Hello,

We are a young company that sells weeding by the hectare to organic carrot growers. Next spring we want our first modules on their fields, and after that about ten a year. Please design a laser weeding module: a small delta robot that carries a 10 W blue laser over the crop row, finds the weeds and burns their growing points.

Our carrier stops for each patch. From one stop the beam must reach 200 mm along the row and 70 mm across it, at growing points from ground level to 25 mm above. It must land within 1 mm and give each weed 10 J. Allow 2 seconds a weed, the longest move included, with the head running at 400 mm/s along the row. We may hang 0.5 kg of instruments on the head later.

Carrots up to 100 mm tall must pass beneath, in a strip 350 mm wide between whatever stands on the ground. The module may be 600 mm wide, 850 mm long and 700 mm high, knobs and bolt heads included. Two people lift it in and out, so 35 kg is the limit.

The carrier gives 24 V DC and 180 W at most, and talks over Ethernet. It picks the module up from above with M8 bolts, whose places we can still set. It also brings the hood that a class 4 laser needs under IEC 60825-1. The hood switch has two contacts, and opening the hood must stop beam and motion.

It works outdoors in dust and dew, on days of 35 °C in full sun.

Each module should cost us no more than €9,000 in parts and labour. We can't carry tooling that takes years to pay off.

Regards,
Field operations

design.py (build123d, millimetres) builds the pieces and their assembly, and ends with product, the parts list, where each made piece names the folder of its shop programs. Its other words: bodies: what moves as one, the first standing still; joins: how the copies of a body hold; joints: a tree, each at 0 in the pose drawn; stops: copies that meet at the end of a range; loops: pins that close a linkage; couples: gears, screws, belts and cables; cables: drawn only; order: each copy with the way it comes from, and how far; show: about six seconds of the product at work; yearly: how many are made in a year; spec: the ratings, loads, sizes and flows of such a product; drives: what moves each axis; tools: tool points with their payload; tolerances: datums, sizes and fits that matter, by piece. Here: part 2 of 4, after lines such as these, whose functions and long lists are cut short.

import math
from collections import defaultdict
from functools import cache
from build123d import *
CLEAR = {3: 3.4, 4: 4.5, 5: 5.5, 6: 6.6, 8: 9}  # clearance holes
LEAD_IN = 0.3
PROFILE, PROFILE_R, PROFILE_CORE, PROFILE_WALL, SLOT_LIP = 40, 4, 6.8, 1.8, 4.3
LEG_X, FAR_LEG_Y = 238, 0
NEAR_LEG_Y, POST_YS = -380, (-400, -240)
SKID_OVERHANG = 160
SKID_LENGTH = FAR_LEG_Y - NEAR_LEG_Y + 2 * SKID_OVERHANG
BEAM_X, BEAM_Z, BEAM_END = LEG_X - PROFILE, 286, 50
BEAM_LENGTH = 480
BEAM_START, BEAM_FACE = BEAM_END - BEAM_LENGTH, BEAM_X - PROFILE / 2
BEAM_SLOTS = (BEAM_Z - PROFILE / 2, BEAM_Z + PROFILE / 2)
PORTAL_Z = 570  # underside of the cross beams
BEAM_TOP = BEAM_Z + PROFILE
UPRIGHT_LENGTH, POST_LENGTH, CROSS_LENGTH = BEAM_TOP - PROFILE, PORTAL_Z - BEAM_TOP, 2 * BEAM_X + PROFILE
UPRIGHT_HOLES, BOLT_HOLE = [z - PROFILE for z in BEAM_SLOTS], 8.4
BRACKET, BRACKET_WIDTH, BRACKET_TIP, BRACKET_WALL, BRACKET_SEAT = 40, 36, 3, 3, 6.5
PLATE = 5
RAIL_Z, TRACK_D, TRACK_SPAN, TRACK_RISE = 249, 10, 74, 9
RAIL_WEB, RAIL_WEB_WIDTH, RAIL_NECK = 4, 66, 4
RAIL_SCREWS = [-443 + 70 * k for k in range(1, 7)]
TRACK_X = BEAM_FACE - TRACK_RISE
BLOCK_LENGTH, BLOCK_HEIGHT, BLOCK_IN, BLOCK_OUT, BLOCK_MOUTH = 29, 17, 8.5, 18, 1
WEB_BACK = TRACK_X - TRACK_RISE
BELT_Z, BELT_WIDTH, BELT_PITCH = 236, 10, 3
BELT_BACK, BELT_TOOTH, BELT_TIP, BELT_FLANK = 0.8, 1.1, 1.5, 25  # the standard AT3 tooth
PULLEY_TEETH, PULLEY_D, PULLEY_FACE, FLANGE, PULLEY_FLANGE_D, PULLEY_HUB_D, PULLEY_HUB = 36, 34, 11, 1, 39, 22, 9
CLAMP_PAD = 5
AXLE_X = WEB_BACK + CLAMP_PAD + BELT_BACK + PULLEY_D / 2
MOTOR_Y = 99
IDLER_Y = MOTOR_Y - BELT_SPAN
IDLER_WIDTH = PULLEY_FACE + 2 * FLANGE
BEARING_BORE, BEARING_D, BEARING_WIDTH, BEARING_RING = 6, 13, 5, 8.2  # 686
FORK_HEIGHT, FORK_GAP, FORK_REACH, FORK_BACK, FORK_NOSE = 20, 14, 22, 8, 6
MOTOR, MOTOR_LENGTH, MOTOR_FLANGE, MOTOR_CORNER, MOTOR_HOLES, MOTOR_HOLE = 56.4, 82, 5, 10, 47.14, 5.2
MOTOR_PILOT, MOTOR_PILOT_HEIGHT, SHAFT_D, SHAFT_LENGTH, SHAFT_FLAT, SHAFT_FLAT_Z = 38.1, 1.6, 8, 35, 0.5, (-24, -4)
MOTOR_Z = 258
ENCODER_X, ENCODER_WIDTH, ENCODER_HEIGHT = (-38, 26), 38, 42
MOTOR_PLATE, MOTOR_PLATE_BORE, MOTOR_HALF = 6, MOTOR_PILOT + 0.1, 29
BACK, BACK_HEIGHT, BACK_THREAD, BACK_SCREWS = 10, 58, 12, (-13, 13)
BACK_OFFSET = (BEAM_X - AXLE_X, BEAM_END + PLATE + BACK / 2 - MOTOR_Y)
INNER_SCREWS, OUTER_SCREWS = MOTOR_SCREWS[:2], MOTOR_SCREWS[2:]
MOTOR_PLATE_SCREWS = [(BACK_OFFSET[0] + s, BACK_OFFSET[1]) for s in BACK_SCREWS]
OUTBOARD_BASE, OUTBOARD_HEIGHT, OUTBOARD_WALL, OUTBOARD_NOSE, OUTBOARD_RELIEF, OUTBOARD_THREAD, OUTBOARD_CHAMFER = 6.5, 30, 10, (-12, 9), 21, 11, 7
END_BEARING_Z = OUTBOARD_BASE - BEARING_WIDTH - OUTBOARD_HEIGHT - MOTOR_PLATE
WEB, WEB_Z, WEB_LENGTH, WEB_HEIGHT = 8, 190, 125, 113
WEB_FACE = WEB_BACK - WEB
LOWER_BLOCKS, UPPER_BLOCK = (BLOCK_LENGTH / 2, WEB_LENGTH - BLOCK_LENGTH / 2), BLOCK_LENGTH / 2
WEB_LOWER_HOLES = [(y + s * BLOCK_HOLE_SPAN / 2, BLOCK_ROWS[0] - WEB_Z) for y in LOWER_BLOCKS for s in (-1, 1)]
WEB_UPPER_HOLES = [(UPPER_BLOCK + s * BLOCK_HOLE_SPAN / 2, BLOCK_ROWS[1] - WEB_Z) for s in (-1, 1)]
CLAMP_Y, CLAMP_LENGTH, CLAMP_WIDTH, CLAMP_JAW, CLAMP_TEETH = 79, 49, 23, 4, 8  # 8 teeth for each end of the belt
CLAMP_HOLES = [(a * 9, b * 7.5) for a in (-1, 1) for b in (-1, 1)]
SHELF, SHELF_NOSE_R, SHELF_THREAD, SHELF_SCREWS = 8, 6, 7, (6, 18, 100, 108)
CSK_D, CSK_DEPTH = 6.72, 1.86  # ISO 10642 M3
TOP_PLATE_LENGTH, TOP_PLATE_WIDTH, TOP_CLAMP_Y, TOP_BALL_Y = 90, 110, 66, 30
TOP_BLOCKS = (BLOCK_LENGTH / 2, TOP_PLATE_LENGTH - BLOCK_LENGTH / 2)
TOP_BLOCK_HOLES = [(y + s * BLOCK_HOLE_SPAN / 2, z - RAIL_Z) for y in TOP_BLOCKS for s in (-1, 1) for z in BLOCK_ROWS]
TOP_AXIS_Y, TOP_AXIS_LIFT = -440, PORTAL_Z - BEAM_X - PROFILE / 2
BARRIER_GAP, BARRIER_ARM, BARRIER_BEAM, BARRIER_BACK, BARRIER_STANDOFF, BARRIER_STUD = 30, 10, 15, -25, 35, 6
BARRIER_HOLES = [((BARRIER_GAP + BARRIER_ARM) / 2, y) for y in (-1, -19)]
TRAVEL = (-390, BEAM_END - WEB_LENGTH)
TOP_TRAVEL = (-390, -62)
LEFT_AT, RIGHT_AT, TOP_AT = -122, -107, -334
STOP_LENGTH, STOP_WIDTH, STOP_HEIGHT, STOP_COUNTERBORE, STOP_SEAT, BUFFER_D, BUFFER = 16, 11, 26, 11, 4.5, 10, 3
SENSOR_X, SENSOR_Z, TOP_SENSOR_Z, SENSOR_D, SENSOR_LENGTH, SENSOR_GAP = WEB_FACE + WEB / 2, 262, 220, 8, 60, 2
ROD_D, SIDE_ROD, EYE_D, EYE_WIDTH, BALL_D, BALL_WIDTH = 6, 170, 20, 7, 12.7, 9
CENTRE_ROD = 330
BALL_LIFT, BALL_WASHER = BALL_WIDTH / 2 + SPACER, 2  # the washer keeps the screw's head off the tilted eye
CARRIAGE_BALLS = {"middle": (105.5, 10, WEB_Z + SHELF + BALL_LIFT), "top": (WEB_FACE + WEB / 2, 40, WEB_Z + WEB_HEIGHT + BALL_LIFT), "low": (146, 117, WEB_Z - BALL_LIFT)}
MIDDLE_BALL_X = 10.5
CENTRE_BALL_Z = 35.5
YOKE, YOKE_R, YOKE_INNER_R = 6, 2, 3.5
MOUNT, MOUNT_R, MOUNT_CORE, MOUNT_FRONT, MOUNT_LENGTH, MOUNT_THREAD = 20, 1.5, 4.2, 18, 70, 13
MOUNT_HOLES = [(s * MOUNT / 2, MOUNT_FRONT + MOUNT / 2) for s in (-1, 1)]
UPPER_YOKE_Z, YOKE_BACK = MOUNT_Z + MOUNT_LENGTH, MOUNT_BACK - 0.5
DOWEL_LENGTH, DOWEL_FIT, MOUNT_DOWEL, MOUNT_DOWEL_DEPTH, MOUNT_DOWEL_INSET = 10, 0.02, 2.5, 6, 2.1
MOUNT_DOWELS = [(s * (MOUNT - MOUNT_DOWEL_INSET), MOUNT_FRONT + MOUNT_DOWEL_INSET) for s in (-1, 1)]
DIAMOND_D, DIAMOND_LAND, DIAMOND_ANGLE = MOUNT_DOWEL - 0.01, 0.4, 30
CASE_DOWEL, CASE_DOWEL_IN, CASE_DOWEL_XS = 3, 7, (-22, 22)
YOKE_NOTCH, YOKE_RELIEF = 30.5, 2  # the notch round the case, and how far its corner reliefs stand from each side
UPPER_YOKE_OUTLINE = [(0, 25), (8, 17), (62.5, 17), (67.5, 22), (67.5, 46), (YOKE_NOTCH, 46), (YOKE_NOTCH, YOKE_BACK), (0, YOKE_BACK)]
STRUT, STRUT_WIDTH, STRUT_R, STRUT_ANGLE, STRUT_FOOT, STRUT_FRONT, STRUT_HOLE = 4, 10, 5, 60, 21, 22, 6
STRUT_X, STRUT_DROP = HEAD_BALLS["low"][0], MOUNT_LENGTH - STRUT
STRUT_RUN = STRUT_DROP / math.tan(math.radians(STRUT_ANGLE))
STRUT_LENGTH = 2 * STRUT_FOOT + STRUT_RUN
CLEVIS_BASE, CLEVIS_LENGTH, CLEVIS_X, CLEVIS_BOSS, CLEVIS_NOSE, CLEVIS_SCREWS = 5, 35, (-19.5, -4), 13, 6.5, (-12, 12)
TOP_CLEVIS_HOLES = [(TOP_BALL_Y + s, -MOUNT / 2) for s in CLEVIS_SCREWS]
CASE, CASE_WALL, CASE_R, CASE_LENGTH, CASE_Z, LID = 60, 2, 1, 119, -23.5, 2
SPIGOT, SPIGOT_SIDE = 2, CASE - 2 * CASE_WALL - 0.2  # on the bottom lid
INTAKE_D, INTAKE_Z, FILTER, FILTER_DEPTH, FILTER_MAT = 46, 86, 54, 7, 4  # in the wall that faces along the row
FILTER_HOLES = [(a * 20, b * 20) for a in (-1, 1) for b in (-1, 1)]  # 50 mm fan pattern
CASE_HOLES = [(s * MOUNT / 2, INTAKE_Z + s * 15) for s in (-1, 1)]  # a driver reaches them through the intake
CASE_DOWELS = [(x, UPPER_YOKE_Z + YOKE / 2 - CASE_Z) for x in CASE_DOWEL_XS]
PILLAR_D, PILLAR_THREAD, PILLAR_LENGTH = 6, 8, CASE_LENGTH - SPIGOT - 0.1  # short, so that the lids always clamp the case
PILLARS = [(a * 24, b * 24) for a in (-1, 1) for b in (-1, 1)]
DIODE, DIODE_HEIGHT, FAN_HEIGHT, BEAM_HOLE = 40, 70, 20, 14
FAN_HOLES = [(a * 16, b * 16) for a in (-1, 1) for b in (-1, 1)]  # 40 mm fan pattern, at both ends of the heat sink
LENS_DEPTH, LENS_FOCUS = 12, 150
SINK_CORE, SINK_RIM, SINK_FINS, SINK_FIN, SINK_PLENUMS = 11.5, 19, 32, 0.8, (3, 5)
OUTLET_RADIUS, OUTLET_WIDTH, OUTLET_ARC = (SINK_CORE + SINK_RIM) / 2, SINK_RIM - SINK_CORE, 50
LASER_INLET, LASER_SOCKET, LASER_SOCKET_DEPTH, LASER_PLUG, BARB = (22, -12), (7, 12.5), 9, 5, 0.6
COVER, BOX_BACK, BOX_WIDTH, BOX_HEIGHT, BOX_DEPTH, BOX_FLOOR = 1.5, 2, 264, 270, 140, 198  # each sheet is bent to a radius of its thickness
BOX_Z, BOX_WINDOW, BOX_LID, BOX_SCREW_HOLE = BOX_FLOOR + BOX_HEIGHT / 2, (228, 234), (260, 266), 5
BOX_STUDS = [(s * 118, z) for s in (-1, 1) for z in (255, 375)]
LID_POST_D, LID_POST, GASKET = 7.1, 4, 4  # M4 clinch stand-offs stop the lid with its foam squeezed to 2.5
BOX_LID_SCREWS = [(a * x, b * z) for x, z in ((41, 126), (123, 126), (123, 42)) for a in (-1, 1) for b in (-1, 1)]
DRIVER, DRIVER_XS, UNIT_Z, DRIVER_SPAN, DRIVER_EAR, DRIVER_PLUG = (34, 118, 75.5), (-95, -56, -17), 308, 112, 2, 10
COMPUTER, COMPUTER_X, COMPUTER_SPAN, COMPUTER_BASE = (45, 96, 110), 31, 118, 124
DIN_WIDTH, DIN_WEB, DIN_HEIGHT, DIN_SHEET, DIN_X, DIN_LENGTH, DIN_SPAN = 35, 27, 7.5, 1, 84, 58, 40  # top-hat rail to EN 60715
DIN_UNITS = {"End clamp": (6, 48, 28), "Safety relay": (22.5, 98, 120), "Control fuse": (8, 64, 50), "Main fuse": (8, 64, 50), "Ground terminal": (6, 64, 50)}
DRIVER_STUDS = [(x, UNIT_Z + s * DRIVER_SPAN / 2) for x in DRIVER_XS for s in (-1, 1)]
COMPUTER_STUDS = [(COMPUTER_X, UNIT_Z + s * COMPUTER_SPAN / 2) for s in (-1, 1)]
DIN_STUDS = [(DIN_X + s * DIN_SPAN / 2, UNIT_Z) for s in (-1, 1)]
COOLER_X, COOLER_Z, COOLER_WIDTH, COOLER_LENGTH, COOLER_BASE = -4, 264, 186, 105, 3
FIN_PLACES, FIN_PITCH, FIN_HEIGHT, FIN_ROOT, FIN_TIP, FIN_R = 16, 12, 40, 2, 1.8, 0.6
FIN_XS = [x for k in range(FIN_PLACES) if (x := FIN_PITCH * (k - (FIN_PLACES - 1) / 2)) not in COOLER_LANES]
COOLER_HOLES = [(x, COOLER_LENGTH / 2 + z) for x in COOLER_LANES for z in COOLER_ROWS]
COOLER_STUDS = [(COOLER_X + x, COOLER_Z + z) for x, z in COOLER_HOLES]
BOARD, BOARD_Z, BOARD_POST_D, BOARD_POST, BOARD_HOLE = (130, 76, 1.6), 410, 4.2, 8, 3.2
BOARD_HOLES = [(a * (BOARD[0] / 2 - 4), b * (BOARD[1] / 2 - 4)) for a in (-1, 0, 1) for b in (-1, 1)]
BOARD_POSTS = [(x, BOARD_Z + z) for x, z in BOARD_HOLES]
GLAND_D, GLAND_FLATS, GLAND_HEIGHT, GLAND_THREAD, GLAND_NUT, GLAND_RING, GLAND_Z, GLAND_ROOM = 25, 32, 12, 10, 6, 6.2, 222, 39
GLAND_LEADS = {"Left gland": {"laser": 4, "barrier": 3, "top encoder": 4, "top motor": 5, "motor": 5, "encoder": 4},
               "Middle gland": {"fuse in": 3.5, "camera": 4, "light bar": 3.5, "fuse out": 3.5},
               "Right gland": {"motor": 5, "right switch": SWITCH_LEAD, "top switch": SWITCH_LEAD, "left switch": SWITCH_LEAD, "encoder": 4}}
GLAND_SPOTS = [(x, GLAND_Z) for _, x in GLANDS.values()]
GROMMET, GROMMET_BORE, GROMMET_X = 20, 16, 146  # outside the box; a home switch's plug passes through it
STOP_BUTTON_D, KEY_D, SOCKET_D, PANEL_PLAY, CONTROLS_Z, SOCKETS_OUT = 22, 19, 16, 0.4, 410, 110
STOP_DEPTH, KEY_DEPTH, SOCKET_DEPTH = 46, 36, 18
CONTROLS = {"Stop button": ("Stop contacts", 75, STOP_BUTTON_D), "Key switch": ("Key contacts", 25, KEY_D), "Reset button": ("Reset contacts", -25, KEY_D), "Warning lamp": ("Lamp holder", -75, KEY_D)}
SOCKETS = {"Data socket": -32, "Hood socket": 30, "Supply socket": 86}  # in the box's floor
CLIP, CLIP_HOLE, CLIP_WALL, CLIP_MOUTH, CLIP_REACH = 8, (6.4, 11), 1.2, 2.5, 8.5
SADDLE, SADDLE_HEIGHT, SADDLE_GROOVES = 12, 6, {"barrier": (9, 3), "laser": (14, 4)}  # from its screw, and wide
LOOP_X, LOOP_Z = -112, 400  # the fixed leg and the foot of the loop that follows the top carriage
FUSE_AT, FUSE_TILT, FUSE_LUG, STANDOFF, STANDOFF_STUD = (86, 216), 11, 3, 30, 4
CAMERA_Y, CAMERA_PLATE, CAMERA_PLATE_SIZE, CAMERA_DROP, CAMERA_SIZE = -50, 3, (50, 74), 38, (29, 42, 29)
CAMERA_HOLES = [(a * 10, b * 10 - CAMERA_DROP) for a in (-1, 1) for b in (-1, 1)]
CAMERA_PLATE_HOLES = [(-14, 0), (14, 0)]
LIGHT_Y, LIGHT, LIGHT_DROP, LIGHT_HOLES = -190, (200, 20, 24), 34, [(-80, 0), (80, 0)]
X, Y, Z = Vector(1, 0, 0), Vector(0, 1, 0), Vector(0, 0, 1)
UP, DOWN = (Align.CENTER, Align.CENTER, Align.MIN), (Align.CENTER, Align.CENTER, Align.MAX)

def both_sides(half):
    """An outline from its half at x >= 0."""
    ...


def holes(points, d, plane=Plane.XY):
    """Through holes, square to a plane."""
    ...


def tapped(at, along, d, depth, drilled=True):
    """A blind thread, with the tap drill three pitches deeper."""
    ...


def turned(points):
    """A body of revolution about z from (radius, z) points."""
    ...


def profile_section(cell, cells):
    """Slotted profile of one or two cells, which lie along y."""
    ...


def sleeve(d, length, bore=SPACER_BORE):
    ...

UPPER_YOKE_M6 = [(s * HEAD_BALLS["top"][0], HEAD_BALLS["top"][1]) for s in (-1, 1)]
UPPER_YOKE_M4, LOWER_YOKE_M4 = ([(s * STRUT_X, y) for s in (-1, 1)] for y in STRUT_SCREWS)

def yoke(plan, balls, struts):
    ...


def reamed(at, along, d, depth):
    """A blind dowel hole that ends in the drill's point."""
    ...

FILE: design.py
@cache
def make_upper_yoke():
    with BuildSketch() as plan:
        Polygon(*both_sides(UPPER_YOKE_OUTLINE), align=None)
        fillet(plan.vertices().filter_by(lambda v: abs(v.X) > YOKE_NOTCH + 1 or 0 < abs(v.X) < MOUNT), YOKE_R)
        fillet(plan.vertices().sort_by_distance((*UPPER_YOKE_OUTLINE[0], 0))[0], YOKE_INNER_R)
        with Locations(*[(s * (YOKE_NOTCH - YOKE_RELIEF), YOKE_BACK + YOKE_RELIEF) for s in (-1, 1)]):
            Circle(YOKE_INNER_R, mode=Mode.SUBTRACT)
    with BuildPart() as piece:
        add(yoke(plan.sketch, UPPER_YOKE_M6, UPPER_YOKE_M4))
        for x in CASE_DOWEL_XS:
            reamed((x, YOKE_BACK, YOKE / 2), -Y, CASE_DOWEL - DOWEL_FIT, CASE_DOWEL_IN + 1)
    return piece.part


@cache
def make_laser_mount():
    """Slotted profile 20 x 40, slot 5; x lies along the row."""
    with BuildPart() as piece:
        extrude(profile_section(MOUNT, 2), MOUNT_LENGTH, dir=Z)
        for end, way in ((0, Z), (MOUNT_LENGTH, -Z)):
            for y, _ in MOUNT_HOLES:
                tapped((0, y, end), way, 5, MOUNT_THREAD, drilled=False)
            for y, _ in MOUNT_DOWELS:
                reamed((MOUNT_DOWEL_INSET - MOUNT / 2, y, end), way, MOUNT_DOWEL + DOWEL_FIT, MOUNT_DOWEL_DEPTH)
    return piece.part


@cache
def make_strut():
    """From the upper foot's front end, along x and down to the lower foot."""
    with BuildPart() as piece:
        with BuildSketch(Plane.XZ):
            with BuildLine():
                FilletPolyline((0, STRUT / 2), (STRUT_FOOT, STRUT / 2), (STRUT_FOOT + STRUT_RUN, STRUT / 2 - STRUT_DROP), (STRUT_LENGTH, STRUT / 2 - STRUT_DROP), radius=STRUT_R + STRUT / 2)
            trace(line_width=STRUT)
        extrude(amount=STRUT_WIDTH / 2, both=True)
        holes([(STRUT_HOLE, 0), (STRUT_LENGTH - STRUT_HOLE, 0)], CLEAR[4])
    return piece.part


@cache
def make_clevis():
    """Its base is z = 0, and the ball stands over the origin with its bolt along x."""
    with BuildPart() as piece:
        with Locations((CLEVIS_X[0], 0)):
            Box(CLEVIS_X[1] - CLEVIS_X[0], CLEVIS_LENGTH, CLEVIS_BASE, align=(Align.MIN, Align.CENTER, Align.MIN))
            Box(-BALL_LIFT - CLEVIS_X[0], CLEVIS_BOSS, MOUNT_FRONT + CLEVIS_NOSE, align=(Align.MIN, Align.CENTER, Align.MIN))
        holes([(-MOUNT / 2, y) for y in CLEVIS_SCREWS], CLEAR[4])
        holes([(0, MOUNT_FRONT)], 6, Plane.YZ)
    return piece.part


@cache
def make_laser_case():
    with BuildPart() as piece:
        with BuildSketch():
            RectangleRounded(CASE, CASE, CASE_R)
            Rectangle(CASE - 2 * CASE_WALL, CASE - 2 * CASE_WALL, mode=Mode.SUBTRACT)
        extrude(amount=CASE_LENGTH)
        filter_holes = [(x, INTAKE_Z + z) for x, z in FILTER_HOLES]
        for spots, d, way in ((CASE_HOLES, CLEAR[4], -Y), (CASE_DOWELS, CASE_DOWEL + DOWEL_FIT, -Y), ([(0, INTAKE_Z)], INTAKE_D, Y), (filter_holes, 3, Y)):
            with Locations(*[Plane((x, 0, z), z_dir=way) for x, z in spots]):
                Cylinder(d / 2, CASE, align=UP, mode=Mode.SUBTRACT)
    return piece.part


@cache
def make_top_lid():
    with BuildPart() as piece:
        with BuildSketch():
            RectangleRounded(CASE, CASE, CASE_R)
            with Locations(LASER_INLET):
                RectangleRounded(*[side + 0.2 for side in LASER_SOCKET], 0.5, mode=Mode.SUBTRACT)
        extrude(amount=LID)
        holes(PILLARS, CLEAR[3])
    return piece.part


@cache
def make_bottom_lid():
    """Its spigot centres the diode in the case."""
    with BuildPart() as piece:
        with BuildSketch():
            RectangleRounded(CASE, CASE, CASE_R)
        extrude(amount=LID)
        with BuildSketch(Plane.XY.offset(LID)):
            RectangleRounded(SPIGOT_SIDE, SPIGOT_SIDE, YOKE_R)
        extrude(amount=SPIGOT)
        chamfer(piece.edges().group_by(Axis.Z)[-1], LEAD_IN)
        with BuildSketch():
            for k in range(4):
                SlotArc(Edge.make_circle(OUTLET_RADIUS, start_angle=-OUTLET_ARC / 2, end_angle=OUTLET_ARC / 2).rotate(Axis.Z, 90 * k), OUTLET_WIDTH)
        extrude(amount=LID + SPIGOT, mode=Mode.SUBTRACT)
        holes([(0, 0)], BEAM_HOLE)
        with Locations(*[Plane((*at, 0), z_dir=-Z) for at in PILLARS + FAN_HOLES]):
            CounterSinkHole(CLEAR[3] / 2, CSK_D / 2, counter_sink_angle=90)
    return piece.part


@cache
def make_pillar():
    with BuildPart() as piece:
        Cylinder(PILLAR_D / 2, PILLAR_LENGTH, align=UP)
        tapped((0, 0, 0), Z, 3, PILLAR_THREAD)
        tapped((0, 0, PILLAR_LENGTH), -Z, 3, PILLAR_THREAD)
    return piece.part


@cache
def make_laser_diode():
    """The diode, its driver and the lens in the core of a closed heat sink, which has a plenum at each end of its fins."""
    with BuildPart() as piece:
        with BuildSketch():
            Rectangle(DIODE, DIODE)
            Circle(SINK_RIM, mode=Mode.SUBTRACT)
        extrude(amount=DIODE_HEIGHT)
        Cylinder(SINK_CORE, DIODE_HEIGHT - SINK_PLENUMS[1], align=UP)
        with BuildSketch(Plane.XY.offset(SINK_PLENUMS[0])):
            with PolarLocations(OUTLET_RADIUS, SINK_FINS, 180 / SINK_FINS):
                Rectangle(OUTLET_WIDTH + SINK_FIN, SINK_FIN)
        extrude(amount=DIODE_HEIGHT - sum(SINK_PLENUMS))
        with Locations((DIODE / 2, LASER_INLET[1], DIODE_HEIGHT - 24)):
            Box(6, 8, 10, align=(Align.MIN, Align.CENTER, Align.MIN))
        Cylinder(9, 1.5, align=UP, mode=Mode.SUBTRACT)
        Cylinder(5, LENS_DEPTH, align=UP, mode=Mode.SUBTRACT)
        for x, y in FAN_HOLES:
            tapped((x, y, 0), Z, 3, 8, drilled=False)
            tapped((x, y, DIODE_HEIGHT), -Z, 3, 8, drilled=False)
    return piece.part


@cache
def make_laser_window():
    with BuildPart() as piece:
        Cylinder(9, 1.5, align=UP)
    return piece.part


@cache
def make_laser_fan():
    with BuildPart() as piece:
        with BuildSketch():
            RectangleRounded(DIODE, DIODE, 3)
            Circle(SINK_RIM, mode=Mode.SUBTRACT)
            Circle(9)
            with PolarLocations(14, 7):
                Rectangle(11, 2, rotation=15)
        extrude(amount=FAN_HEIGHT)
        holes(FAN_HOLES, CLEAR[3])
    return piece.part


@cache
def make_air_filter():
    """Its mat lies on z = 0, behind louvres."""
    with BuildPart() as piece:
        with BuildSketch():
            RectangleRounded(FILTER, FILTER, PROFILE_R)
        extrude(amount=FILTER_DEPTH)
        Cylinder(INTAKE_D / 2 + 1, FILTER_MAT, align=UP, mode=Mode.SUBTRACT)
        with BuildSketch():
            with GridLocations(0, 5, 1, 9):
                Rectangle(INTAKE_D, 3.8)
            Circle(INTAKE_D / 2, mode=Mode.INTERSECT)
        extrude(amount=FILTER_DEPTH, mode=Mode.SUBTRACT)
        holes(FILTER_HOLES, CLEAR[3])
    return piece.part


@cache
def make_filter_mat():
    with BuildPart() as piece:
        Cylinder(INTAKE_D / 2 + 1, FILTER_MAT, align=UP)
    return piece.part


@cache
def make_laser_socket():
    """Its flange lies on z = 0, and its barbs catch under the lid."""
    wide, long = LASER_SOCKET
    with BuildPart() as piece:
        with BuildSketch():
            RectangleRounded(wide, long, 0.5)
        extrude(amount=-LASER_SOCKET_DEPTH)
        Box(wide + 2, long + 2, 1, align=UP)
        with BuildSketch(Plane.XZ):
            Polygon(*both_sides([(wide / 2, -LID - 3), (wide / 2 + BARB, -LID)]), align=None)
        extrude(amount=long / 4, both=True)
        with Locations((0, 0, 1)):
            Box(wide - 2, long - 2, LASER_PLUG + 1, align=DOWN, mode=Mode.SUBTRACT)
    return piece.part


@cache
def make_laser_plug():
    with BuildPart() as piece:
        Box(*[side - 2 for side in LASER_SOCKET], 2 * LASER_PLUG)
    return piece.part


# ------------------------------------------------------------------ electrics

def channel(plane, width, depth, sheet, length):
    """A sheet bent to a U, whose back lies on z = 0."""
    with BuildPart(mode=Mode.PRIVATE) as body:
        with BuildSketch(plane):
            with BuildLine():
                FilletPolyline(*[(s * (width - sheet) / 2, z) for s in (-1, 1) for z in [depth, sheet / 2][::-s]], radius=1.5 * sheet)
            trace(line_width=sheet)
        extrude(amount=length / 2, both=True)
    return body.part


BOX_BACK_HOLES = [(BOX_STUDS, 6), (DRIVER_STUDS + COMPUTER_STUDS + DIN_STUDS + COOLER_STUDS, 4), (BOARD_POSTS, BOARD_POST_D)]  # for clinch studs and stand-offs


@cache
def make_box_back():
    """Back, floor and roof. It lies between the cover's sides, and every seam between the two is welded tight.

    The corner welds take in the cover's cut edges, and are dressed round.
    """
    with BuildPart() as piece:
        add(channel(Plane.YZ, BOX_HEIGHT, BOX_DEPTH - COVER, BOX_BACK, BOX_WIDTH - 2 * COVER))
        fillet(piece.edges().filter_by(Axis.Y).group_by(Axis.Z)[-1], COVER)
        for spots, d in [*BOX_BACK_HOLES, (GLAND_SPOTS, GLAND_D + PANEL_PLAY)]:
            holes([(x, z - BOX_Z) for x, z in spots], d)
        with Locations(*[Plane((x, 0, SOCKETS_OUT), z_dir=-Y) for x in SOCKETS.values()]):
            Cylinder((SOCKET_D + PANEL_PLAY) / 2, BOX_HEIGHT, align=UP, mode=Mode.SUBTRACT)
    return piece.part


@cache
def make_cover():
    """Face and sides; the face lies on z = 0."""
    with BuildPart() as piece:
        add(channel(Plane.XZ, BOX_WIDTH, BOX_DEPTH, COVER, BOX_HEIGHT))
        fillet(piece.edges().filter_by(Axis.X).group_by(Axis.Z)[-1], 2 * BOX_BACK)
        with BuildSketch():
            RectangleRounded(*BOX_WINDOW, PROFILE_R)
        extrude(amount=COVER, mode=Mode.SUBTRACT)
        holes(BOX_LID_SCREWS, LID_POST_D)
    return piece.part


@cache
def make_gasket():
    """Closed-cell foam, drawn at its free thickness."""
    with BuildPart() as piece:
        with BuildSketch():
            RectangleRounded(BOX_LID[0] - 1, BOX_LID[1] - 1, PROFILE_R)
            RectangleRounded(*BOX_WINDOW, PROFILE_R, mode=Mode.SUBTRACT)
        extrude(amount=GASKET / 2, both=True)
        holes(BOX_LID_SCREWS, LID_POST_D)
    return piece.part


@cache
def make_box_lid():
    """With it off, every unit and plug in the box is reached, and the cables stay in their glands."""
    with BuildPart() as piece:
        with BuildSketch():
            RectangleRounded(*BOX_LID, PROFILE_R)
        extrude(amount=COVER)
        holes(BOX_LID_SCREWS, BOX_SCREW_HOLE)
        for _, x, d in CONTROLS.values():
            holes([(x, CONTROLS_Z - BOX_Z)], d + PANEL_PLAY)
    return piece.part


@cache
def cooler_section():
    """Comb profile: its base lies on y = 0, and its tapered fins point along y."""
    with BuildSketch(mode=Mode.PRIVATE) as sketch:
        Rectangle(COOLER_WIDTH, COOLER_BASE, align=(Align.CENTER, Align.MIN))
        with Locations(*[(x, COOLER_BASE) for x in FIN_XS]):
            Polygon(*both_sides([(FIN_ROOT / 2, 0), (FIN_TIP / 2, FIN_HEIGHT)]), align=None)
        fillet(sketch.vertices(), FIN_R)
    return sketch.sketch


@cache
def make_heat_sink():
    with BuildPart() as piece:
        extrude(cooler_section(), COOLER_LENGTH, dir=Z)
        holes(COOLER_HOLES, CLEAR[4], Plane.XZ)
    return piece.part


@cache
def make_board():
    with BuildPart() as piece:
        Box(*BOARD, align=UP)
        holes(BOARD_HOLES, BOARD_HOLE)
    return piece.part


@cache
def make_driver():
    """It stands on its narrow side, with plug-in terminals for supply and motor, encoder, and signals on its face."""
    wide, long, deep = DRIVER
    with BuildPart() as piece:
        Box(wide, DRIVER_SPAN - 12, deep, align=UP)
        with Locations(*[(-wide / 2, 0, 8 + 6 * k) for k in range(8)]):
            Box(16, long, 3.5, mode=Mode.SUBTRACT)
        with BuildSketch():
            Rectangle(wide, long)
            with GridLocations(0, long, 1, 2):
                SlotCenterToCenter(long - DRIVER_SPAN, CLEAR[4], rotation=90, mode=Mode.SUBTRACT)
        extrude(amount=DRIVER_EAR)
        for y, length in ((-30, 34), (2, 22), (32, 30)):
            with Locations((0, y, deep)):
                Box(14, length, DRIVER_PLUG, align=UP)
    return piece.part


@cache
def make_computer():
    """It gives its heat off through its base plate, which lies on z = 0. Its terminals face along y."""
    with BuildPart() as piece:
        Box(*COMPUTER, align=UP)
        chamfer(piece.edges().filter_by(Axis.X).group_by(Axis.Z)[-1], 4)
        with BuildSketch():
            Rectangle(COMPUTER[0], COMPUTER_BASE)
            with GridLocations(0, COMPUTER_BASE, 1, 2):
                SlotCenterToCenter(COMPUTER_BASE - COMPUTER_SPAN, CLEAR[4], rotation=90, mode=Mode.SUBTRACT)
        extrude(amount=DRIVER_EAR)
    return piece.part


@cache
def make_din_rail():
    with BuildPart() as piece:
        with BuildSketch(Plane.YZ):
            lip, wall = DIN_HEIGHT - DIN_SHEET, DIN_WEB / 2 - DIN_SHEET
            Polygon(*both_sides([(0, 0), (DIN_WEB / 2, 0), (DIN_WEB / 2, lip), (DIN_WIDTH / 2, lip), (DIN_WIDTH / 2, DIN_HEIGHT), (wall, DIN_HEIGHT), (wall, DIN_SHEET), (0, DIN_SHEET)]), align=None)
        extrude(amount=DIN_LENGTH / 2, both=True)
        holes([(x - DIN_X, 0) for x, _ in DIN_STUDS], CLEAR[4])
    return piece.part


@cache
def make_din_unit(name):
    """It stands on the rail at z = 0, and its foot snaps under the rail's lips. Its terminals face along y."""
    wide, long, deep = DIN_UNITS[name]
    lip, foot = DIN_WIDTH / 2, -DIN_SHEET - 3
    with BuildPart() as piece:
        Box(wide, long, deep, align=UP)
        chamfer(piece.edges().filter_by(Axis.X).group_by(Axis.Z)[-1], 4)
        with BuildSketch(Plane.YZ):
            Polygon((lip, 0), (lip, -DIN_SHEET), (lip - BARB, -DIN_SHEET), (lip, foot), (lip + 1.5, foot), (lip + 1.5, 0), align=None)
            mirror(about=Plane.YZ)
        extrude(amount=wide / 2, both=True)
    return piece.part

def gland_holes(name):
    """Where each lead passes the insert: on a ring, with equal gaps."""
    leads = GLAND_LEADS[name]
    gap, run, spots = (2 * math.pi * GLAND_RING - sum(leads.values())) / len(leads), -next(iter(leads.values())) / 2, {}
    for lead, d in leads.items():
        angle = (run + d / 2) / GLAND_RING
        spots[lead], run = (GLAND_RING * math.sin(angle), GLAND_RING * math.cos(angle)), run + d + gap
    return spots


@cache
def make_gland(name):
    """Body, cap and rubber insert as one"""
    with BuildPart() as piece:
        with BuildSketch():
            RegularPolygon(GLAND_FLATS / 2, 6, major_radius=False)
        extrude(amount=-GLAND_HEIGHT / 3)
        add(turned([(0, -GLAND_HEIGHT), (GLAND_D / 2, -GLAND_HEIGHT), (GLAND_FLATS / 2 - 1, 3 - GLAND_HEIGHT), (GLAND_FLATS / 2 - 1, 0), (GLAND_D / 2, 0), (GLAND_D / 2, GLAND_THREAD), (0, GLAND_THREAD)]))
        Cylinder(GLAND_D / 2 - 3, GLAND_THREAD, align=UP, mode=Mode.SUBTRACT)
        for lead, at in gland_holes(name).items():
            holes([at], GLAND_LEADS[name][lead])
    return piece.part


@cache
def make_gland_nut():
    with BuildPart() as piece:
        with BuildSketch():
            RegularPolygon(GLAND_FLATS / 2, 6, major_radius=False)
        extrude(amount=GLAND_NUT)
        Hole(GLAND_D / 2)
    return piece.part


def panel_head(d, collar, knob):
    """The part of a panel device that shows; its threaded neck points to -z."""
    with BuildPart() as piece:
        add(turned([(0, -12), (d / 2, -12), (d / 2, 0), *collar, *knob]))
    return piece.part


def panel_body(d, width, depth):
    """The ring nut and contact block behind the panel."""
    with BuildPart() as piece:
        with BuildSketch():
            RegularPolygon(d / 2 + 3, 6, major_radius=False)
        extrude(amount=-12)
        with Locations((0, 0, -12)):
            Box(width, width, depth - 12, align=DOWN)
        Cylinder(d / 2, 12, align=DOWN, mode=Mode.SUBTRACT)
    return piece.part


@cache
def make_stop_button():
    return panel_head(STOP_BUTTON_D, [(15, 0), (15, 8), (9, 8)], [(9, 18), (20, 18), (20, 24), (17, 28), (10, 30), (0, 31)])


@cache
def make_stop_contacts():
    return panel_body(STOP_BUTTON_D, 30, STOP_DEPTH)


@cache
def make_key_switch():
    with BuildPart() as piece:
        add(panel_head(KEY_D, [(11.5, 0), (11.5, 2)], [(9, 5), (0, 5)]))
        with BuildSketch(Plane.XZ):
            with Locations((0, 17)):
                Circle(9)
                Circle(2, mode=Mode.SUBTRACT)
            with Locations((0, 7)):
                Rectangle(7, 6)
        extrude(amount=1, both=True)
    return piece.part


@cache
def make_key_contacts():
    return panel_body(KEY_D, 18, KEY_DEPTH)


@cache
def make_reset_button():
    return panel_head(KEY_D, [(11.5, 0), (11.5, 2), (8, 2)], [(8, 1.5), (0, 1.5)])


@cache
def make_warning_lamp():
    return panel_head(KEY_D, [(11.5, 0), (11.5, 3)], [(10, 3), (10, 12), (8, 16), (4, 18), (0, 18.5)])


@cache
def make_socket():
    return panel_head(SOCKET_D, [(10, 0), (10, 3), (6, 3)], [(6, 14), (4.2, 14), (4.2, 5), (0, 5)])


@cache
def make_socket_nut():
    return panel_body(SOCKET_D, 14, SOCKET_DEPTH)


@cache
def make_fuse_holder():
    """It hangs from the lug on the origin; z stands off the plate."""
    with BuildPart() as piece:
        with BuildSketch():
            with Locations((18.5, -10.5)):
                RectangleRounded(30, 23, 1.5)
        extrude(amount=11)
        with BuildSketch():
            RectangleRounded(10, 9, 2)
            with Locations((-2, -13)):
                RectangleRounded(16, 13, 1)
            with Locations((0.5, -14.5)):
                Circle(1.4, mode=Mode.SUBTRACT)
            Circle(CLEAR[3] / 2, mode=Mode.SUBTRACT)
        extrude(amount=FUSE_LUG)
        with Locations((11.5, -22, 0)):
            Box(15, 2, 8, align=UP)
    return piece.part


@cache
def make_standoff(d, length, stud):
    with BuildPart() as piece:
        with BuildSketch():
            RegularPolygon(CAP_HEADS[d][0] / 2, 6, major_radius=False)
        extrude(amount=length)
        Cylinder(d / 2, stud, align=DOWN)
        tapped((0, 0, length), -Z, d, 8, drilled=False)
    return piece.part


@cache
def make_grommet():
    """Its groove takes the plate from z = 0 down."""
    bore, hole, rim = GROMMET_BORE / 2, GROMMET / 2, GROMMET / 2 + 2
    with BuildPart() as piece:
        add(turned([(bore, 1.5), (rim - 0.5, 1.5), (rim, 0), (hole, 0), (hole, -PLATE), (rim, -PLATE), (rim - 0.5, -PLATE - 1.5), (bore, -PLATE - 1.5)]))
    return piece.part


@cache
def make_cable_clip():
    """Its adhesive pad is z = 0; the cables are pushed in at its mouth, and pass along y."""
    with BuildPart() as piece:
        Box(20, CLIP, CLIP_WALL, align=UP)
        with BuildSketch(Plane.XZ):
            with Locations((CLIP_REACH, CLIP_HOLE[0] / 2 + CLIP_WALL)):
                RectangleRounded(CLIP_HOLE[1] + 2 * CLIP_WALL, CLIP_HOLE[0] + 2 * CLIP_WALL, 2)
                RectangleRounded(CLIP_HOLE[1], CLIP_HOLE[0], 1, mode=Mode.SUBTRACT)
                Rectangle(CLIP_HOLE[1], CLIP_MOUTH, align=(Align.MIN, Align.CENTER), mode=Mode.SUBTRACT)
        extrude(amount=CLIP / 2, both=True)
    return piece.part


@cache
def make_cable_saddle():
    """It is screwed down on two cables, which pass along y."""
    with BuildPart() as piece:
        with Locations((-SADDLE / 2, 0)):
            Box(2 * SADDLE, SADDLE, SADDLE_HEIGHT, align=(Align.MIN, Align.CENTER, Align.MIN))
        with BuildSketch(Plane.XZ):
            for x, d in SADDLE_GROOVES.values():
                with Locations((x, 0)):
                    SlotOverall(2 * d, d, rotation=90)
        extrude(amount=SADDLE, both=True, mode=Mode.SUBTRACT)
        holes([(0, 0)], CLEAR[6])
    return piece.part


@cache
def make_light_barrier():
    """Its top is z = 0, under the top ball; its arms point along y."""
    with BuildPart() as piece:
        with BuildSketch():
            with Locations((0, BARRIER_BACK)):
                RectangleRounded(BARRIER_GAP + 2 * BARRIER_ARM, BARRIER_BEAM + BARRIER_ARM / 2 - BARRIER_BACK, 1, align=(Align.CENTER, Align.MIN))
            with Locations((0, BARRIER_BACK + BARRIER_ARM)):
                Rectangle(BARRIER_GAP, 2 * BARRIER_GAP, align=(Align.CENTER, Align.MIN), mode=Mode.SUBTRACT)
        extrude(amount=-BARRIER_ARM)
        with Locations(Plane((0, BARRIER_BEAM, -BARRIER_ARM / 2), z_dir=X)):
            Cylinder(1, BARRIER_GAP + 1, mode=Mode.SUBTRACT)
        holes(BARRIER_HOLES, CLEAR[4])
    return piece.part


@cache
def make_light_bar():
    """Its two lugs lie on z = 0, and it shines along -y."""
    long, high, wide = LIGHT
    with BuildPart() as piece:
        with Locations((0, -LIGHT_DROP)):
            Box(*LIGHT, align=UP)
        chamfer(piece.edges().filter_by(Axis.X).group_by(Axis.Z)[-1], 2)
        with Locations((0, -LIGHT_DROP - high / 2, wide / 2)):
            Box(long - 14, 4, wide - 10, mode=Mode.SUBTRACT)
        add(make_light_lens(), mode=Mode.SUBTRACT)
        with BuildSketch():
            with Locations(*[(x, -LIGHT_DROP / 2 + 5) for x, _ in LIGHT_HOLES]):
                SlotOverall(LIGHT_DROP + 6, 16, rotation=90)
        extrude(amount=CAMERA_PLATE)
        holes(LIGHT_HOLES, CLEAR[6])
    return piece.part


@cache
def make_light_lens():
    long, high, wide = LIGHT
    with BuildPart() as piece:
        with Locations((0, 2 - LIGHT_DROP - high / 2, wide / 2)):
            Box(long - 12, 2, wide - 8)
    return piece.part


@cache
def make_camera_plate():
    with BuildPart() as piece:
        with BuildSketch():
            with Locations((0, PROFILE / 2)):
                RectangleRounded(*CAMERA_PLATE_SIZE, PROFILE_R, align=(Align.CENTER, Align.MAX))
        extrude(amount=CAMERA_PLATE)
        holes(CAMERA_PLATE_HOLES, CLEAR[6])
        holes(CAMERA_HOLES, CLEAR[3])
    return piece.part


@cache
def make_camera():
    """Its mounting face is z = 0, and it looks along -y."""
    with BuildPart() as piece:
        Box(*CAMERA_SIZE, align=UP)
        chamfer(piece.edges().filter_by(Axis.Y), 1)
        with Locations(Plane((0, -CAMERA_SIZE[1] / 2, CAMERA_SIZE[2] / 2), z_dir=-Y)):
            add(turned([(0, 0), (12.5, 0), (12.5, 6), (14, 6), (14, 32), (11, 32), (9, 29), (0, 29)]))
        for x, y in CAMERA_HOLES:
            tapped((x, y + CAMERA_DROP, 0), Z, 3, 6, drilled=False)
    return piece.part


# ------------------------------------------------------------------ standard parts

CAP_HEADS = {3: (5.5, 2.5), 4: (7, 3), 5: (8.5, 4), 6: (10, 5), 8: (13, 6)}  # across, key
BUTTON_HEADS = {3: (5.7, 1.65, 2), 4: (7.6, 2.2, 2.5), 5: (9.5, 2.75, 3), 6: (10.5, 3.3, 4), 8: (14, 4.4, 5)}  # across, high, key
WASHER_D, WASHER = 16, 1.6  # ISO 7089 M8
NYLON_INSERTS = {"ISO10511 M3": (2.6, 2.2, 4), "ISO7040 M6": (4.7, 4, 7)}  # radii, and the nut's whole height
NUTS = {"ISO10511 M3": (3, 5.5, 2.4), "ISO7040 M6": (6, 10, 5.2), "ISO4032 M4": (4, 7, 3.2), "ISO4035 M5": (5, 8, 2.5), "ISO4035 M6": (6, 10, 3), "ISO4035 M8x1": (8, 13, 4)}


@cache
def make_screw(standard, d, length):
    tip = min(0.6, 0.12 * d)
    if standard == "ISO4762":
        across, key = CAP_HEADS[d]
        top, head = d, [(d / 2, 0), (across / 2, 0), (across / 2, 0.9 * d), (0.45 * across, d)]
    elif standard == "ISO7380":
        across, top, key = BUTTON_HEADS[d]
        head = [(d / 2, 0), (across / 2, 0), (across / 2, 0.15 * top), (0.45 * across, 0.42 * top), (0.35 * across, 0.75 * top), (0.22 * across, top)]
    elif standard == "ISO10642":
        top, key, head = 0, 2, [(d / 2, -CSK_DEPTH), (CSK_D / 2, 0)]
    else:
        top, key, head = 0, 2, [(d / 2, 0)]
    with BuildPart() as piece:
        add(turned([(0, -length), (d / 2 - tip, -length), (d / 2, tip - length), *head, (0, top)]))
        with BuildSketch(Plane.XY.offset(top)):
            RegularPolygon(key / 2, 6, major_radius=False)
        extrude(amount=-0.55 * key, mode=Mode.SUBTRACT)
    return piece.part


@cache
def make_nut(name):
    d, flats, height = NUTS[name]
    with BuildPart() as piece:
        with BuildSketch():
            RegularPolygon(flats / 2, 6, major_radius=False)
        extrude(amount=height)
        add(turned([(d / 2, 0), (flats / 2, 0), (0.58 * flats, 0.05 * flats), (0.58 * flats, height - 0.05 * flats), (flats / 2, height), (d / 2, height)]), mode=Mode.INTERSECT)
        if name in NYLON_INSERTS:
            foot, crown, top = NYLON_INSERTS[name]
            add(turned([(d / 2, height), (foot, height), (crown, top), (d / 2, top)]))
    return piece.part


@cache
def make_stud(d, length):
    """A flush clinch stud."""
    with BuildPart() as piece:
        Cylinder(d / 2, length, align=UP)
        chamfer(piece.edges().sort_by(Axis.Z)[-1], min(0.6, 0.12 * d))
    return piece.part


@cache
def make_clinch_standoff(outside, length, d):
    return sleeve(outside, length, d)


@cache
def make_washer():
    return sleeve(WASHER_D, WASHER, BOLT_HOLE)


@cache
def make_dowel(d, length):
    with BuildPart() as piece:
        Cylinder(d / 2, length, align=UP)
        chamfer(piece.edges().filter_by(GeomType.CIRCLE), d / 10)
    return piece.part


@cache
def make_diamond_pin():
    """Its round shank fills the yoke from z = 0; its head is relieved to two lands, which face along y."""
    head, land = DOWEL_LENGTH - YOKE, (DIAMOND_LAND / 2, math.sqrt(DIAMOND_D**2 - DIAMOND_LAND**2) / 2)
    waist = land[0] + land[1] * math.tan(math.radians(DIAMOND_ANGLE))
    with BuildPart() as piece:
        Cylinder(MOUNT_DOWEL / 2, YOKE, align=UP)
        with Locations((0, 0, YOKE)):
            Cylinder(DIAMOND_D / 2, head, align=UP)
        ends = piece.edges().filter_by(GeomType.CIRCLE).sort_by(Axis.Z)
        chamfer([ends[0], ends[-1]], LEAD_IN)
        with BuildSketch(Plane.XY.offset(YOKE)):
            Polygon((waist, 0), land, (land[0], MOUNT_DOWEL), (MOUNT_DOWEL, MOUNT_DOWEL), (MOUNT_DOWEL, 0), align=None)
            mirror(about=Plane.XZ)
            mirror(about=Plane.YZ)
        extrude(amount=head, dir=Z, mode=Mode.SUBTRACT)
    return piece.part


@cache
def make_inner_ring(bore, ring):
    return sleeve(ring, BEARING_WIDTH, bore)


@cache
def make_outer_ring(ring, outside):
    return sleeve(outside, BEARING_WIDTH, ring + 0.1)


# ------------------------------------------------------------------ where each copy stands, and in which order it is fitted

PLACES, BODIES, JOINS, ORDER = defaultdict(list), defaultdict(list, frame=[]), [], []
JOINTS, LOOPS, COUPLES, STOPS, DRIVES = [], [], [], [], []


def listed(v):
    return [round(c, 4) for c in v]


class Bench:
    """Coordinates to work in, which may be mirrored; the body that takes the copies; and the list of steps."""

    def __init__(self, origin=(0, 0, 0), axes=(X, Y, Z), body="frame", steps=ORDER):
        self.origin, self.axes, self.body, self.steps = Vector(origin), axes, body, steps

    def way(self, v):
        return sum((axis * c for axis, c in zip(self.axes, v)), Vector())

    def point(self, p):
        return self.origin + self.way(p)

    def at(self, p=(0, 0, 0), body=None, aside=False):
        return Bench(self.point(p), self.axes, body or self.body, [] if aside else self.steps)

    def copy(self, piece, at=(0, 0, 0), x=None, y=None, z=None, body=None):
        """A copy of the piece, with two of its axes along the given ways."""
        if y is None:
            z = self.way(Z if z is None else z)
            plane = Plane(self.point(at), z_dir=z) if x is None else Plane(self.point(at), self.way(x), z)
        else:
            plane = Plane(self.point(at), self.way(x), self.way(x).cross(self.way(y)))
        PLACES[piece].append(plane.location)
        BODIES[body or self.body].append(name := f"{piece}-{len(PLACES[piece])}")
        return name

    def put(self, names, way=None, travel=0, path=None):
        way_in = {"path": [listed(self.way(p)) for p in path]} if path else {"from": listed(self.way(way)), "travel": travel}
        self.steps.append({"put": names, **way_in})
        return names

    def fit(self, piece, spots, way, travel, **axes):
        return self.put([self.copy(piece, p, **axes) for p in spots], way, travel)

    def press(self, piece, spots, way, travel, into, **axes):
        JOINS.extend([name, into, "press"] for name in self.fit(piece, spots, way, travel, **axes))

    def screw(self, piece, spots, way, **axes):
        return self.fit(piece, spots, way, int(piece.rpartition("x")[2]) + 2, z=way, **axes)

    def take(self, name, group, way=None, travel=0, path=None):
        """Builds a group aside and fits it."""
        self.steps.append({"group": name, "steps": group.steps})
        self.put([f"@{name}"], way, travel, path)


def head_position(left, right, top):
    """The platform's origin for three carriage positions: where three spheres meet."""
    x, y, z = CARRIAGE_BALLS["middle"]
    a, b = Vector(MIDDLE_BALL_X - x, left + y, z), Vector(x - MIDDLE_BALL_X, right + y, z)
    c = TOP.point((WEB_FACE - MOUNT_FRONT, top + TOP_BALL_Y, RAIL_Z)) - Z * CENTRE_BALL_Z
    middle, normal = (a + b) / 2, (b - a).normalized()
    radius = math.sqrt(SIDE_ROD**2 - (b - a).length ** 2 / 4)
    u = c - middle - normal * (c - middle).dot(normal)
    along = (radius**2 + (c - middle).length ** 2 - CENTRE_ROD**2) / (2 * u.length)
    return middle + u.normalized() * along + u.normalized().cross(normal) * math.sqrt(radius**2 - along**2)


def carriages(x, y, z):
    """How far each carriage runs to put the platform's origin there."""
    ball_x, ball_y, ball_z = CARRIAGE_BALLS["middle"]
    side = lambda s: y - ball_y - math.sqrt(SIDE_ROD**2 - (ball_x - MIDDLE_BALL_X - s * x) ** 2 - (ball_z - z) ** 2)
    top = y - math.sqrt(CENTRE_ROD**2 - x**2 - (CENTRE[0].Z - z - CENTRE_BALL_Z) ** 2)
    return {"left": round(side(-1) - LEFT_AT, 1), "right": round(side(1) - RIGHT_AT, 1), "top": round(CENTRE[0].Y - top, 1)}


SHOP = Bench()
SIDES = {"left": Bench(axes=(-X, Y, Z)), "right": Bench()}
TOP = Bench((-RAIL_Z, TOP_AXIS_Y, TOP_AXIS_LIFT), (Z, -Y, X))
AXES = {**SIDES, "top": TOP}
FRONT = {"left": LEFT_AT, "right": RIGHT_AT, "top": TOP_AT}
HEAD = Bench(head_position(LEFT_AT, RIGHT_AT, TOP_AT), body="head")
PANEL = Bench((0, BEAM_START - PLATE, 0), (X, Z, -Y))  # x, height, out from the near plate
CAMERA, LIGHT_BAR = (Bench(TOP.point((BEAM_X, TOP_AXIS_Y - y, BEAM_TOP)), (Y, Z, X)) for y in (CAMERA_Y, LIGHT_Y))
FRAME_SADDLE = Vector(LOOP_X - SADDLE, POST_YS[1], PORTAL_Z)
PARTS = defaultdict(dict)  # the copies that joints and drives name


def brackets(bench, corners):
    """Corner brackets at (corner, the way of one leg, the way of the other), with their screws."""
    for at, a, b in corners:
        bench.fit("Corner bracket", [at], a + b, 20, x=a, z=b)
        for along, out in ((a, b), (b, a)):
            bench.fit("Button screw M8x16", [Vector(at) + along * PROFILE / 2 + out * BRACKET_SEAT], out, 55, z=out)


def through_bolts(bench, spots, way):
    """Bolts that pass through a profile and into a beam's slot nuts."""
    bench.fit("Washer M8", spots, way, 10, z=way)
    bench.screw("Black screw M8x50", [Vector(p) + way * WASHER for p in spots], way)


def side_frame(bench):
    legs = [(y + s * PROFILE / 2, s) for y in (NEAR_LEG_Y, FAR_LEG_Y) for s in (-1, 1)]
    bench.fit("Skid", [(LEG_X, NEAR_LEG_Y - SKID_OVERHANG, PROFILE / 2)], Z, 50, x=X, z=Y)
    bench.fit("Slot nut M8", [(LEG_X, y + s * PROFILE / 2, PROFILE) for y, s in legs], Y, SKID_LENGTH, x=Y, z=Z)
    bench.fit("Upright", [(LEG_X, y, PROFILE) for y in (NEAR_LEG_Y, FAR_LEG_Y)], Z, 20, x=X, z=Z)
    bench.put([bench.copy("Slot nut M8", (LEG_X, y, 1.5 * PROFILE), x=Z, z=Y * s) for y, s in legs], Z, UPRIGHT_LENGTH)
    brackets(bench, [((LEG_X, y, PROFILE), Y * s, Z) for y, s in legs])


def bearing_blocks(bench, spots):
    """Blocks at (piece, y, 1 on the upper track or -1 on the lower); gives their names."""
    names = []
    for piece, y, s in spots:
        place = dict(at=(TRACK_X, y, RAIL_Z + s * TRACK_SPAN / 2), x=X, z=Z * -s)
        names.append(bench.put([bench.copy(piece, **place), bench.copy("Liner", **place)], X, 20)[0])
    return names


def belt_clamp(bench, y):
    jaw = WEB_BACK + CLAMP_PAD + BELT_BACK
    bench.fit("Belt pad", [(WEB_BACK, y, BELT_Z)], X, 20, x=Y, z=X)
    clamp = bench.at(aside=True)
    name = clamp.fit("Belt jaw", [(jaw, y, BELT_Z)], X, 20, x=Y, z=-X)[0]
    clamp.screw("Button screw M3x25", [(jaw + CLAMP_JAW, y + a, BELT_Z + b) for a, b in CLAMP_HOLES], X)
    bench.take(f"{bench.body} jaw", clamp, X, 30)
    bench.fit("Nut M3", [(WEB_FACE, y + a, BELT_Z + b) for a, b in CLAMP_HOLES], -X, 12, z=-X)
    return name


def side_carriage(bench, parts):
    bench.fit("Web", [(WEB_FACE + WEB / 2, 0, WEB_Z)], X, 20, x=Y, y=Z)
    bench.fit("Shelf", [(WEB_FACE, 0, WEB_Z + SHELF / 2)], -X, 20, x=-X, y=Y)
    bench.screw("Sunk screw M3x14", [(WEB_BACK, y, WEB_Z + SHELF / 2) for y in SHELF_SCREWS], X)
    parts["blocks"] = bearing_blocks(bench, [("Tapped block", UPPER_BLOCK, 1), *[("Plain block", y, -1) for y in LOWER_BLOCKS]])[:1] * 2
    bench.screw("Cap screw M6x20", [(WEB_FACE, y, WEB_Z + z) for y, z in WEB_UPPER_HOLES], -X)
    bench.screw("Cap screw M5x25", [(WEB_BACK + BLOCK_HEIGHT, y, WEB_Z + z) for y, z in WEB_LOWER_HOLES], X)
    parts["jaw"] = belt_clamp(bench, CLAMP_Y)


def top_carriage(bench, parts):
    bench.fit("Top plate", [(WEB_FACE + WEB / 2, 0, RAIL_Z)], X, 20, x=Y, y=Z)
    parts["blocks"] = bearing_blocks(bench, [("Tapped block", y, s) for s in (1, -1) for y in TOP_BLOCKS])[:2]
    bench.screw("Cap screw M6x20", [(WEB_FACE, y, RAIL_Z + z) for y, z in TOP_BLOCK_HOLES], -X)
    bench.fit("Clevis", [(WEB_FACE, TOP_BALL_Y, RAIL_Z)], -X, 20, x=Z, z=-X)
    bench.screw("Button screw M4x12", [(WEB_FACE - CLEVIS_BASE, y, RAIL_Z + z) for y, z in TOP_CLEVIS_HOLES], -X)
    parts["jaw"] = belt_clamp(bench, TOP_CLAMP_Y)


def idler(bench, name):
    """The idler in its fork, about the middle of its axle."""
    wheel = bench.at(aside=True)
    PARTS[name]["idler"] = body = wheel.fit("Idler", [(0, 0, 0)], Z, 20, body=f"{name} idler")[0]
    rings = []
    for z in (-BEARING_WIDTH, 0):
        inner, outer = wheel.put([wheel.copy("Bearing inner ring", (0, 0, z)), wheel.copy("Bearing outer ring", (0, 0, z), body=f"{name} idler")], Z, 20)
        JOINS.append([outer, body, "press"])
        rings.append(inner)
    for s in (-1, 1):
        wheel.fit("Idler shim", [(0, 0, s * BEARING_WIDTH)], Z * s, 10, z=Z * s)
    fork = bench.fit("Idler fork", [(0, 0, 0)], X, 20, x=Y, y=-Z)[0]
    bench.take(f"{name} idler wheel", wheel, Y, 40)
    bench.press("Idler axle", [(0, 0, -FORK_HEIGHT / 2)], Z, 25, fork)


def axis(bench, name, bolts):
    """Beam, rail, carriage, stops and idler. bolts: where along it the frame holds the beam."""
    parts, top = PARTS[name], name == "top"
    travel = TOP_TRAVEL if top else TRAVEL
    ends = (travel[0], travel[1] + (TOP_PLATE_LENGTH if top else BLOCK_LENGTH))
    stops = [y + s * (BUFFER + STOP_LENGTH / 2) for y, s in zip(ends, (-1, 1))]
    bench.fit("Beam", [(BEAM_X, BEAM_START, BEAM_Z)], X, 20, x=X, z=Y)
    bench.fit("Slot nut M6", [*[(BEAM_FACE, y, BEAM_SLOTS[0]) for y in RAIL_SCREWS], *[(BEAM_FACE, y, BEAM_SLOTS[1]) for y in stops]], -Y, BEAM_LENGTH + 20, x=Y, z=-X)
    bench.fit("Slot nut M8", [(BEAM_X + PROFILE / 2, y, z) for y in bolts for z in BEAM_SLOTS], -Y, BEAM_LENGTH + 20, x=Y, z=X)
    bench.fit("Left rail" if name == "left" else "Right rail", [(BEAM_FACE, BEAM_START, RAIL_Z)], -X, 20, x=Y, z=-X)
    bench.screw("Black screw M6x14", [(BEAM_FACE - RAIL_WEB, y, BEAM_SLOTS[0]) for y in RAIL_SCREWS], -X)
    carriage = bench.at((0, FRONT[name], 0), f"{name} carriage", aside=True)
    (top_carriage if top else side_carriage)(carriage, parts)
    bench.take(f"{name} carriage", carriage, -Y, FRONT[name] - BEAM_START + WEB_LENGTH + 10)
    blocks = bench.fit("Stop block", [(BEAM_FACE, y, BEAM_SLOTS[1]) for y in stops], -X, 20, x=Z, z=-X)
    bench.screw("Black screw M6x14", [(BEAM_FACE - STOP_SEAT, y, BEAM_SLOTS[1]) for y in stops], -X)
    for block, bearing, y, s, end in zip(blocks, parts["blocks"], ends, (1, -1), travel):
        buffer = bench.fit("Buffer", [(BEAM_FACE - STOP_WIDTH / 2, y - s * BUFFER, BEAM_SLOTS[1] - (STOP_HEIGHT - BUFFER_D) / 2)], Y * s, 10, z=Y * -s)[0]
        JOINS.append([buffer, block, "glue"])
        STOPS.append({"joint": name, "at": end - FRONT[name], "between": [bearing, buffer]})
    fork = bench.at((AXLE_X, IDLER_Y, BELT_Z), aside=True)
    idler(fork, name)
    bench.take(f"{name} idler", fork, X, 60)
    # A carriage has this travel while the other two run with it; the controller keeps the platform within 40 mm of the middle and 155 to 190 mm high,
    # and homes all three together. The light barrier or a driver's alarm halts them all before the rod ends bind. The ranges are given one by one
    JOINTS.append({"name": name, "type": "slide", "on": "frame", "moves": f"{name} carriage", "at": listed(carriage.point((TRACK_X, WEB_LENGTH / 2, RAIL_Z))), "axis": listed(bench.way(Y)), "range": [end - FRONT[name] for end in travel]})


def motor_end(bench, name):
    parts, y = PARTS[name], MOTOR_Y
    back = y + BACK_OFFSET[1]
    bench.fit("Motor back", [(BEAM_X, back, MOTOR_Z)], Y, 20, x=X, y=Z)
    bench.screw("Button screw M8x30", [(BEAM_X, back + BACK / 2, z) for z in BEAM_SLOTS], Y)
    drive = bench.at((AXLE_X, y, MOTOR_Z), aside=True)
    drive.fit("Motor plate", [(0, 0, -MOTOR_PLATE / 2)], Z, 20, x=X, y=Y)
    turn = dict(x=X, z=Z)
    motor, shaft, _ = drive.put([drive.copy("Motor", **turn), drive.copy("Motor shaft", **turn, body=f"{name} rotor"), drive.copy("Encoder", (0, 0, MOTOR_LENGTH), **turn)], Z, 40)
    drive.fit("Cap screw M5x12", [(a, b, MOTOR_FLANGE) for a, b in INNER_SCREWS], Z, MOTOR_LENGTH + ENCODER_HEIGHT + 12)
    parts["pulley"] = drive.fit("Pulley", [(0, 0, BELT_Z - MOTOR_Z)], -Z, 30, **turn, body=f"{name} rotor")[0]
    drive.fit("Set screw M4x6", [(SHAFT_FLAT - SHAFT_D / 2 - 6, 0, BELT_Z - MOTOR_Z + (IDLER_WIDTH + PULLEY_HUB) / 2)], -X, 12, z=-X, body=f"{name} rotor")
    outboard = drive.at(aside=True)
    bracket = outboard.fit("Shaft bracket", [(0, 0, -MOTOR_PLATE - OUTBOARD_HEIGHT)], Z, 20, **turn)[0]
    rings = [outboard.copy("End bearing inner ring", (0, 0, END_BEARING_Z), body=f"{name} rotor"), outboard.copy("End bearing outer ring", (0, 0, END_BEARING_Z))]
    inner, outer = outboard.put(rings, Z, OUTBOARD_HEIGHT)
    # The bearing is pressed into the bracket on the bench. It slips onto the shaft with a medium-strength anaerobic retaining compound,
    # which cures after the bracket is screwed tight, so no pressing force and no end load reach the motor's own bearings.
    JOINS.extend([[outer, bracket, "press"], [inner, shaft, "glue"]])
    drive.take(f"{name} shaft bracket", outboard, -Z, SHAFT_LENGTH)
    drive.fit("Cap screw M5x20", [(a, b, MOTOR_FLANGE) for a, b in OUTER_SCREWS], Z, MOTOR_LENGTH + ENCODER_HEIGHT + 20)
    bench.take(f"{name} drive", drive, Y, 60)
    drive.steps = bench.steps
    drive.screw("Cap screw M5x16", [(a, b, -MOTOR_PLATE) for a, b in MOTOR_PLATE_SCREWS], -Z)
    for body, at in (("rotor", y), ("idler", IDLER_Y)):
        JOINTS.append({"name": f"{name} {body}", "type": "hinge", "on": "frame", "moves": f"{name} {body}", "at": listed(bench.point((AXLE_X, at, BELT_Z))), "axis": listed(bench.way(Z))})
    # 1.9 N m holding and 1.0 N m at speed, on a pulley of 17.2 mm pitch radius. Weight and payload take 21 N, friction 20 N, and 4 m/s2 takes 8 N.
    # Without power the head pulls a carriage with 8.3 N at most (5.5 N at the sides); preloaded liners, belt and detent hold 25 N (20 N).
    DRIVES.append({"joint": name, "by": [motor, shaft], "rated": 58, "peak": 110, "speed": 400, "brake": False})


def home_switch(bench, tip, plate, z, way):
    """It passes through a plate whose inner face is at y = plate; its lead leaves along way."""
    bench.fit("Home switch", [(SENSOR_X, tip, z)], way, SENSOR_LENGTH, z=way)
    bench.fit("Sensor nut", [(SENSOR_X, plate, z)], -way, abs(tip - plate) + 6, x=Z, z=-way)
    bench.fit("Sensor nut", [(SENSOR_X, plate + way.Y * PLATE, z)], way, SENSOR_LENGTH - abs(tip - plate), x=Z, z=way)


def idler_end(bench, name):
    """The screws through the plate at the idler's end, and the belt."""
    parts, face = PARTS[name], BEAM_START - PLATE
    bench.screw("Button screw M8x25", [(BEAM_X, face, z) for z in BEAM_SLOTS], -Y)
    for y, way in ((BEAM_START, Y), (IDLER_Y - FORK_REACH - FORK_BACK, -Y)):  # they lock the tension screw to the plate and to the fork
        bench.fit("Thin nut M5", [(AXLE_X, y, BELT_Z)], -Z, 60, x=Z, z=way)
    bench.screw("Cap screw M5x25", [(AXLE_X, face, BELT_Z)], -Y)  # it draws the belt to 110 N a run, the drive's peak force, so no run goes slack
    belt = bench.copy("Belt", (AXLE_X, IDLER_Y, BELT_Z), x=Y, z=Z)
    bench.steps.append({"put": [belt], "in_place": "threaded"})
    degrees_per_mm = 360 / (PULLEY_TEETH * BELT_PITCH) * (1 if name == "left" else -1)  # the jaw grips the inner run
    COUPLES.append({"follows": f"{name} rotor", "drive": name, "ratio": degrees_per_mm, "between": [parts["pulley"], parts["jaw"]], "belt": belt})
    COUPLES.append({"follows": f"{name} idler", "drive": f"{name} rotor", "between": [parts["idler"], parts["pulley"]], "belt": belt})
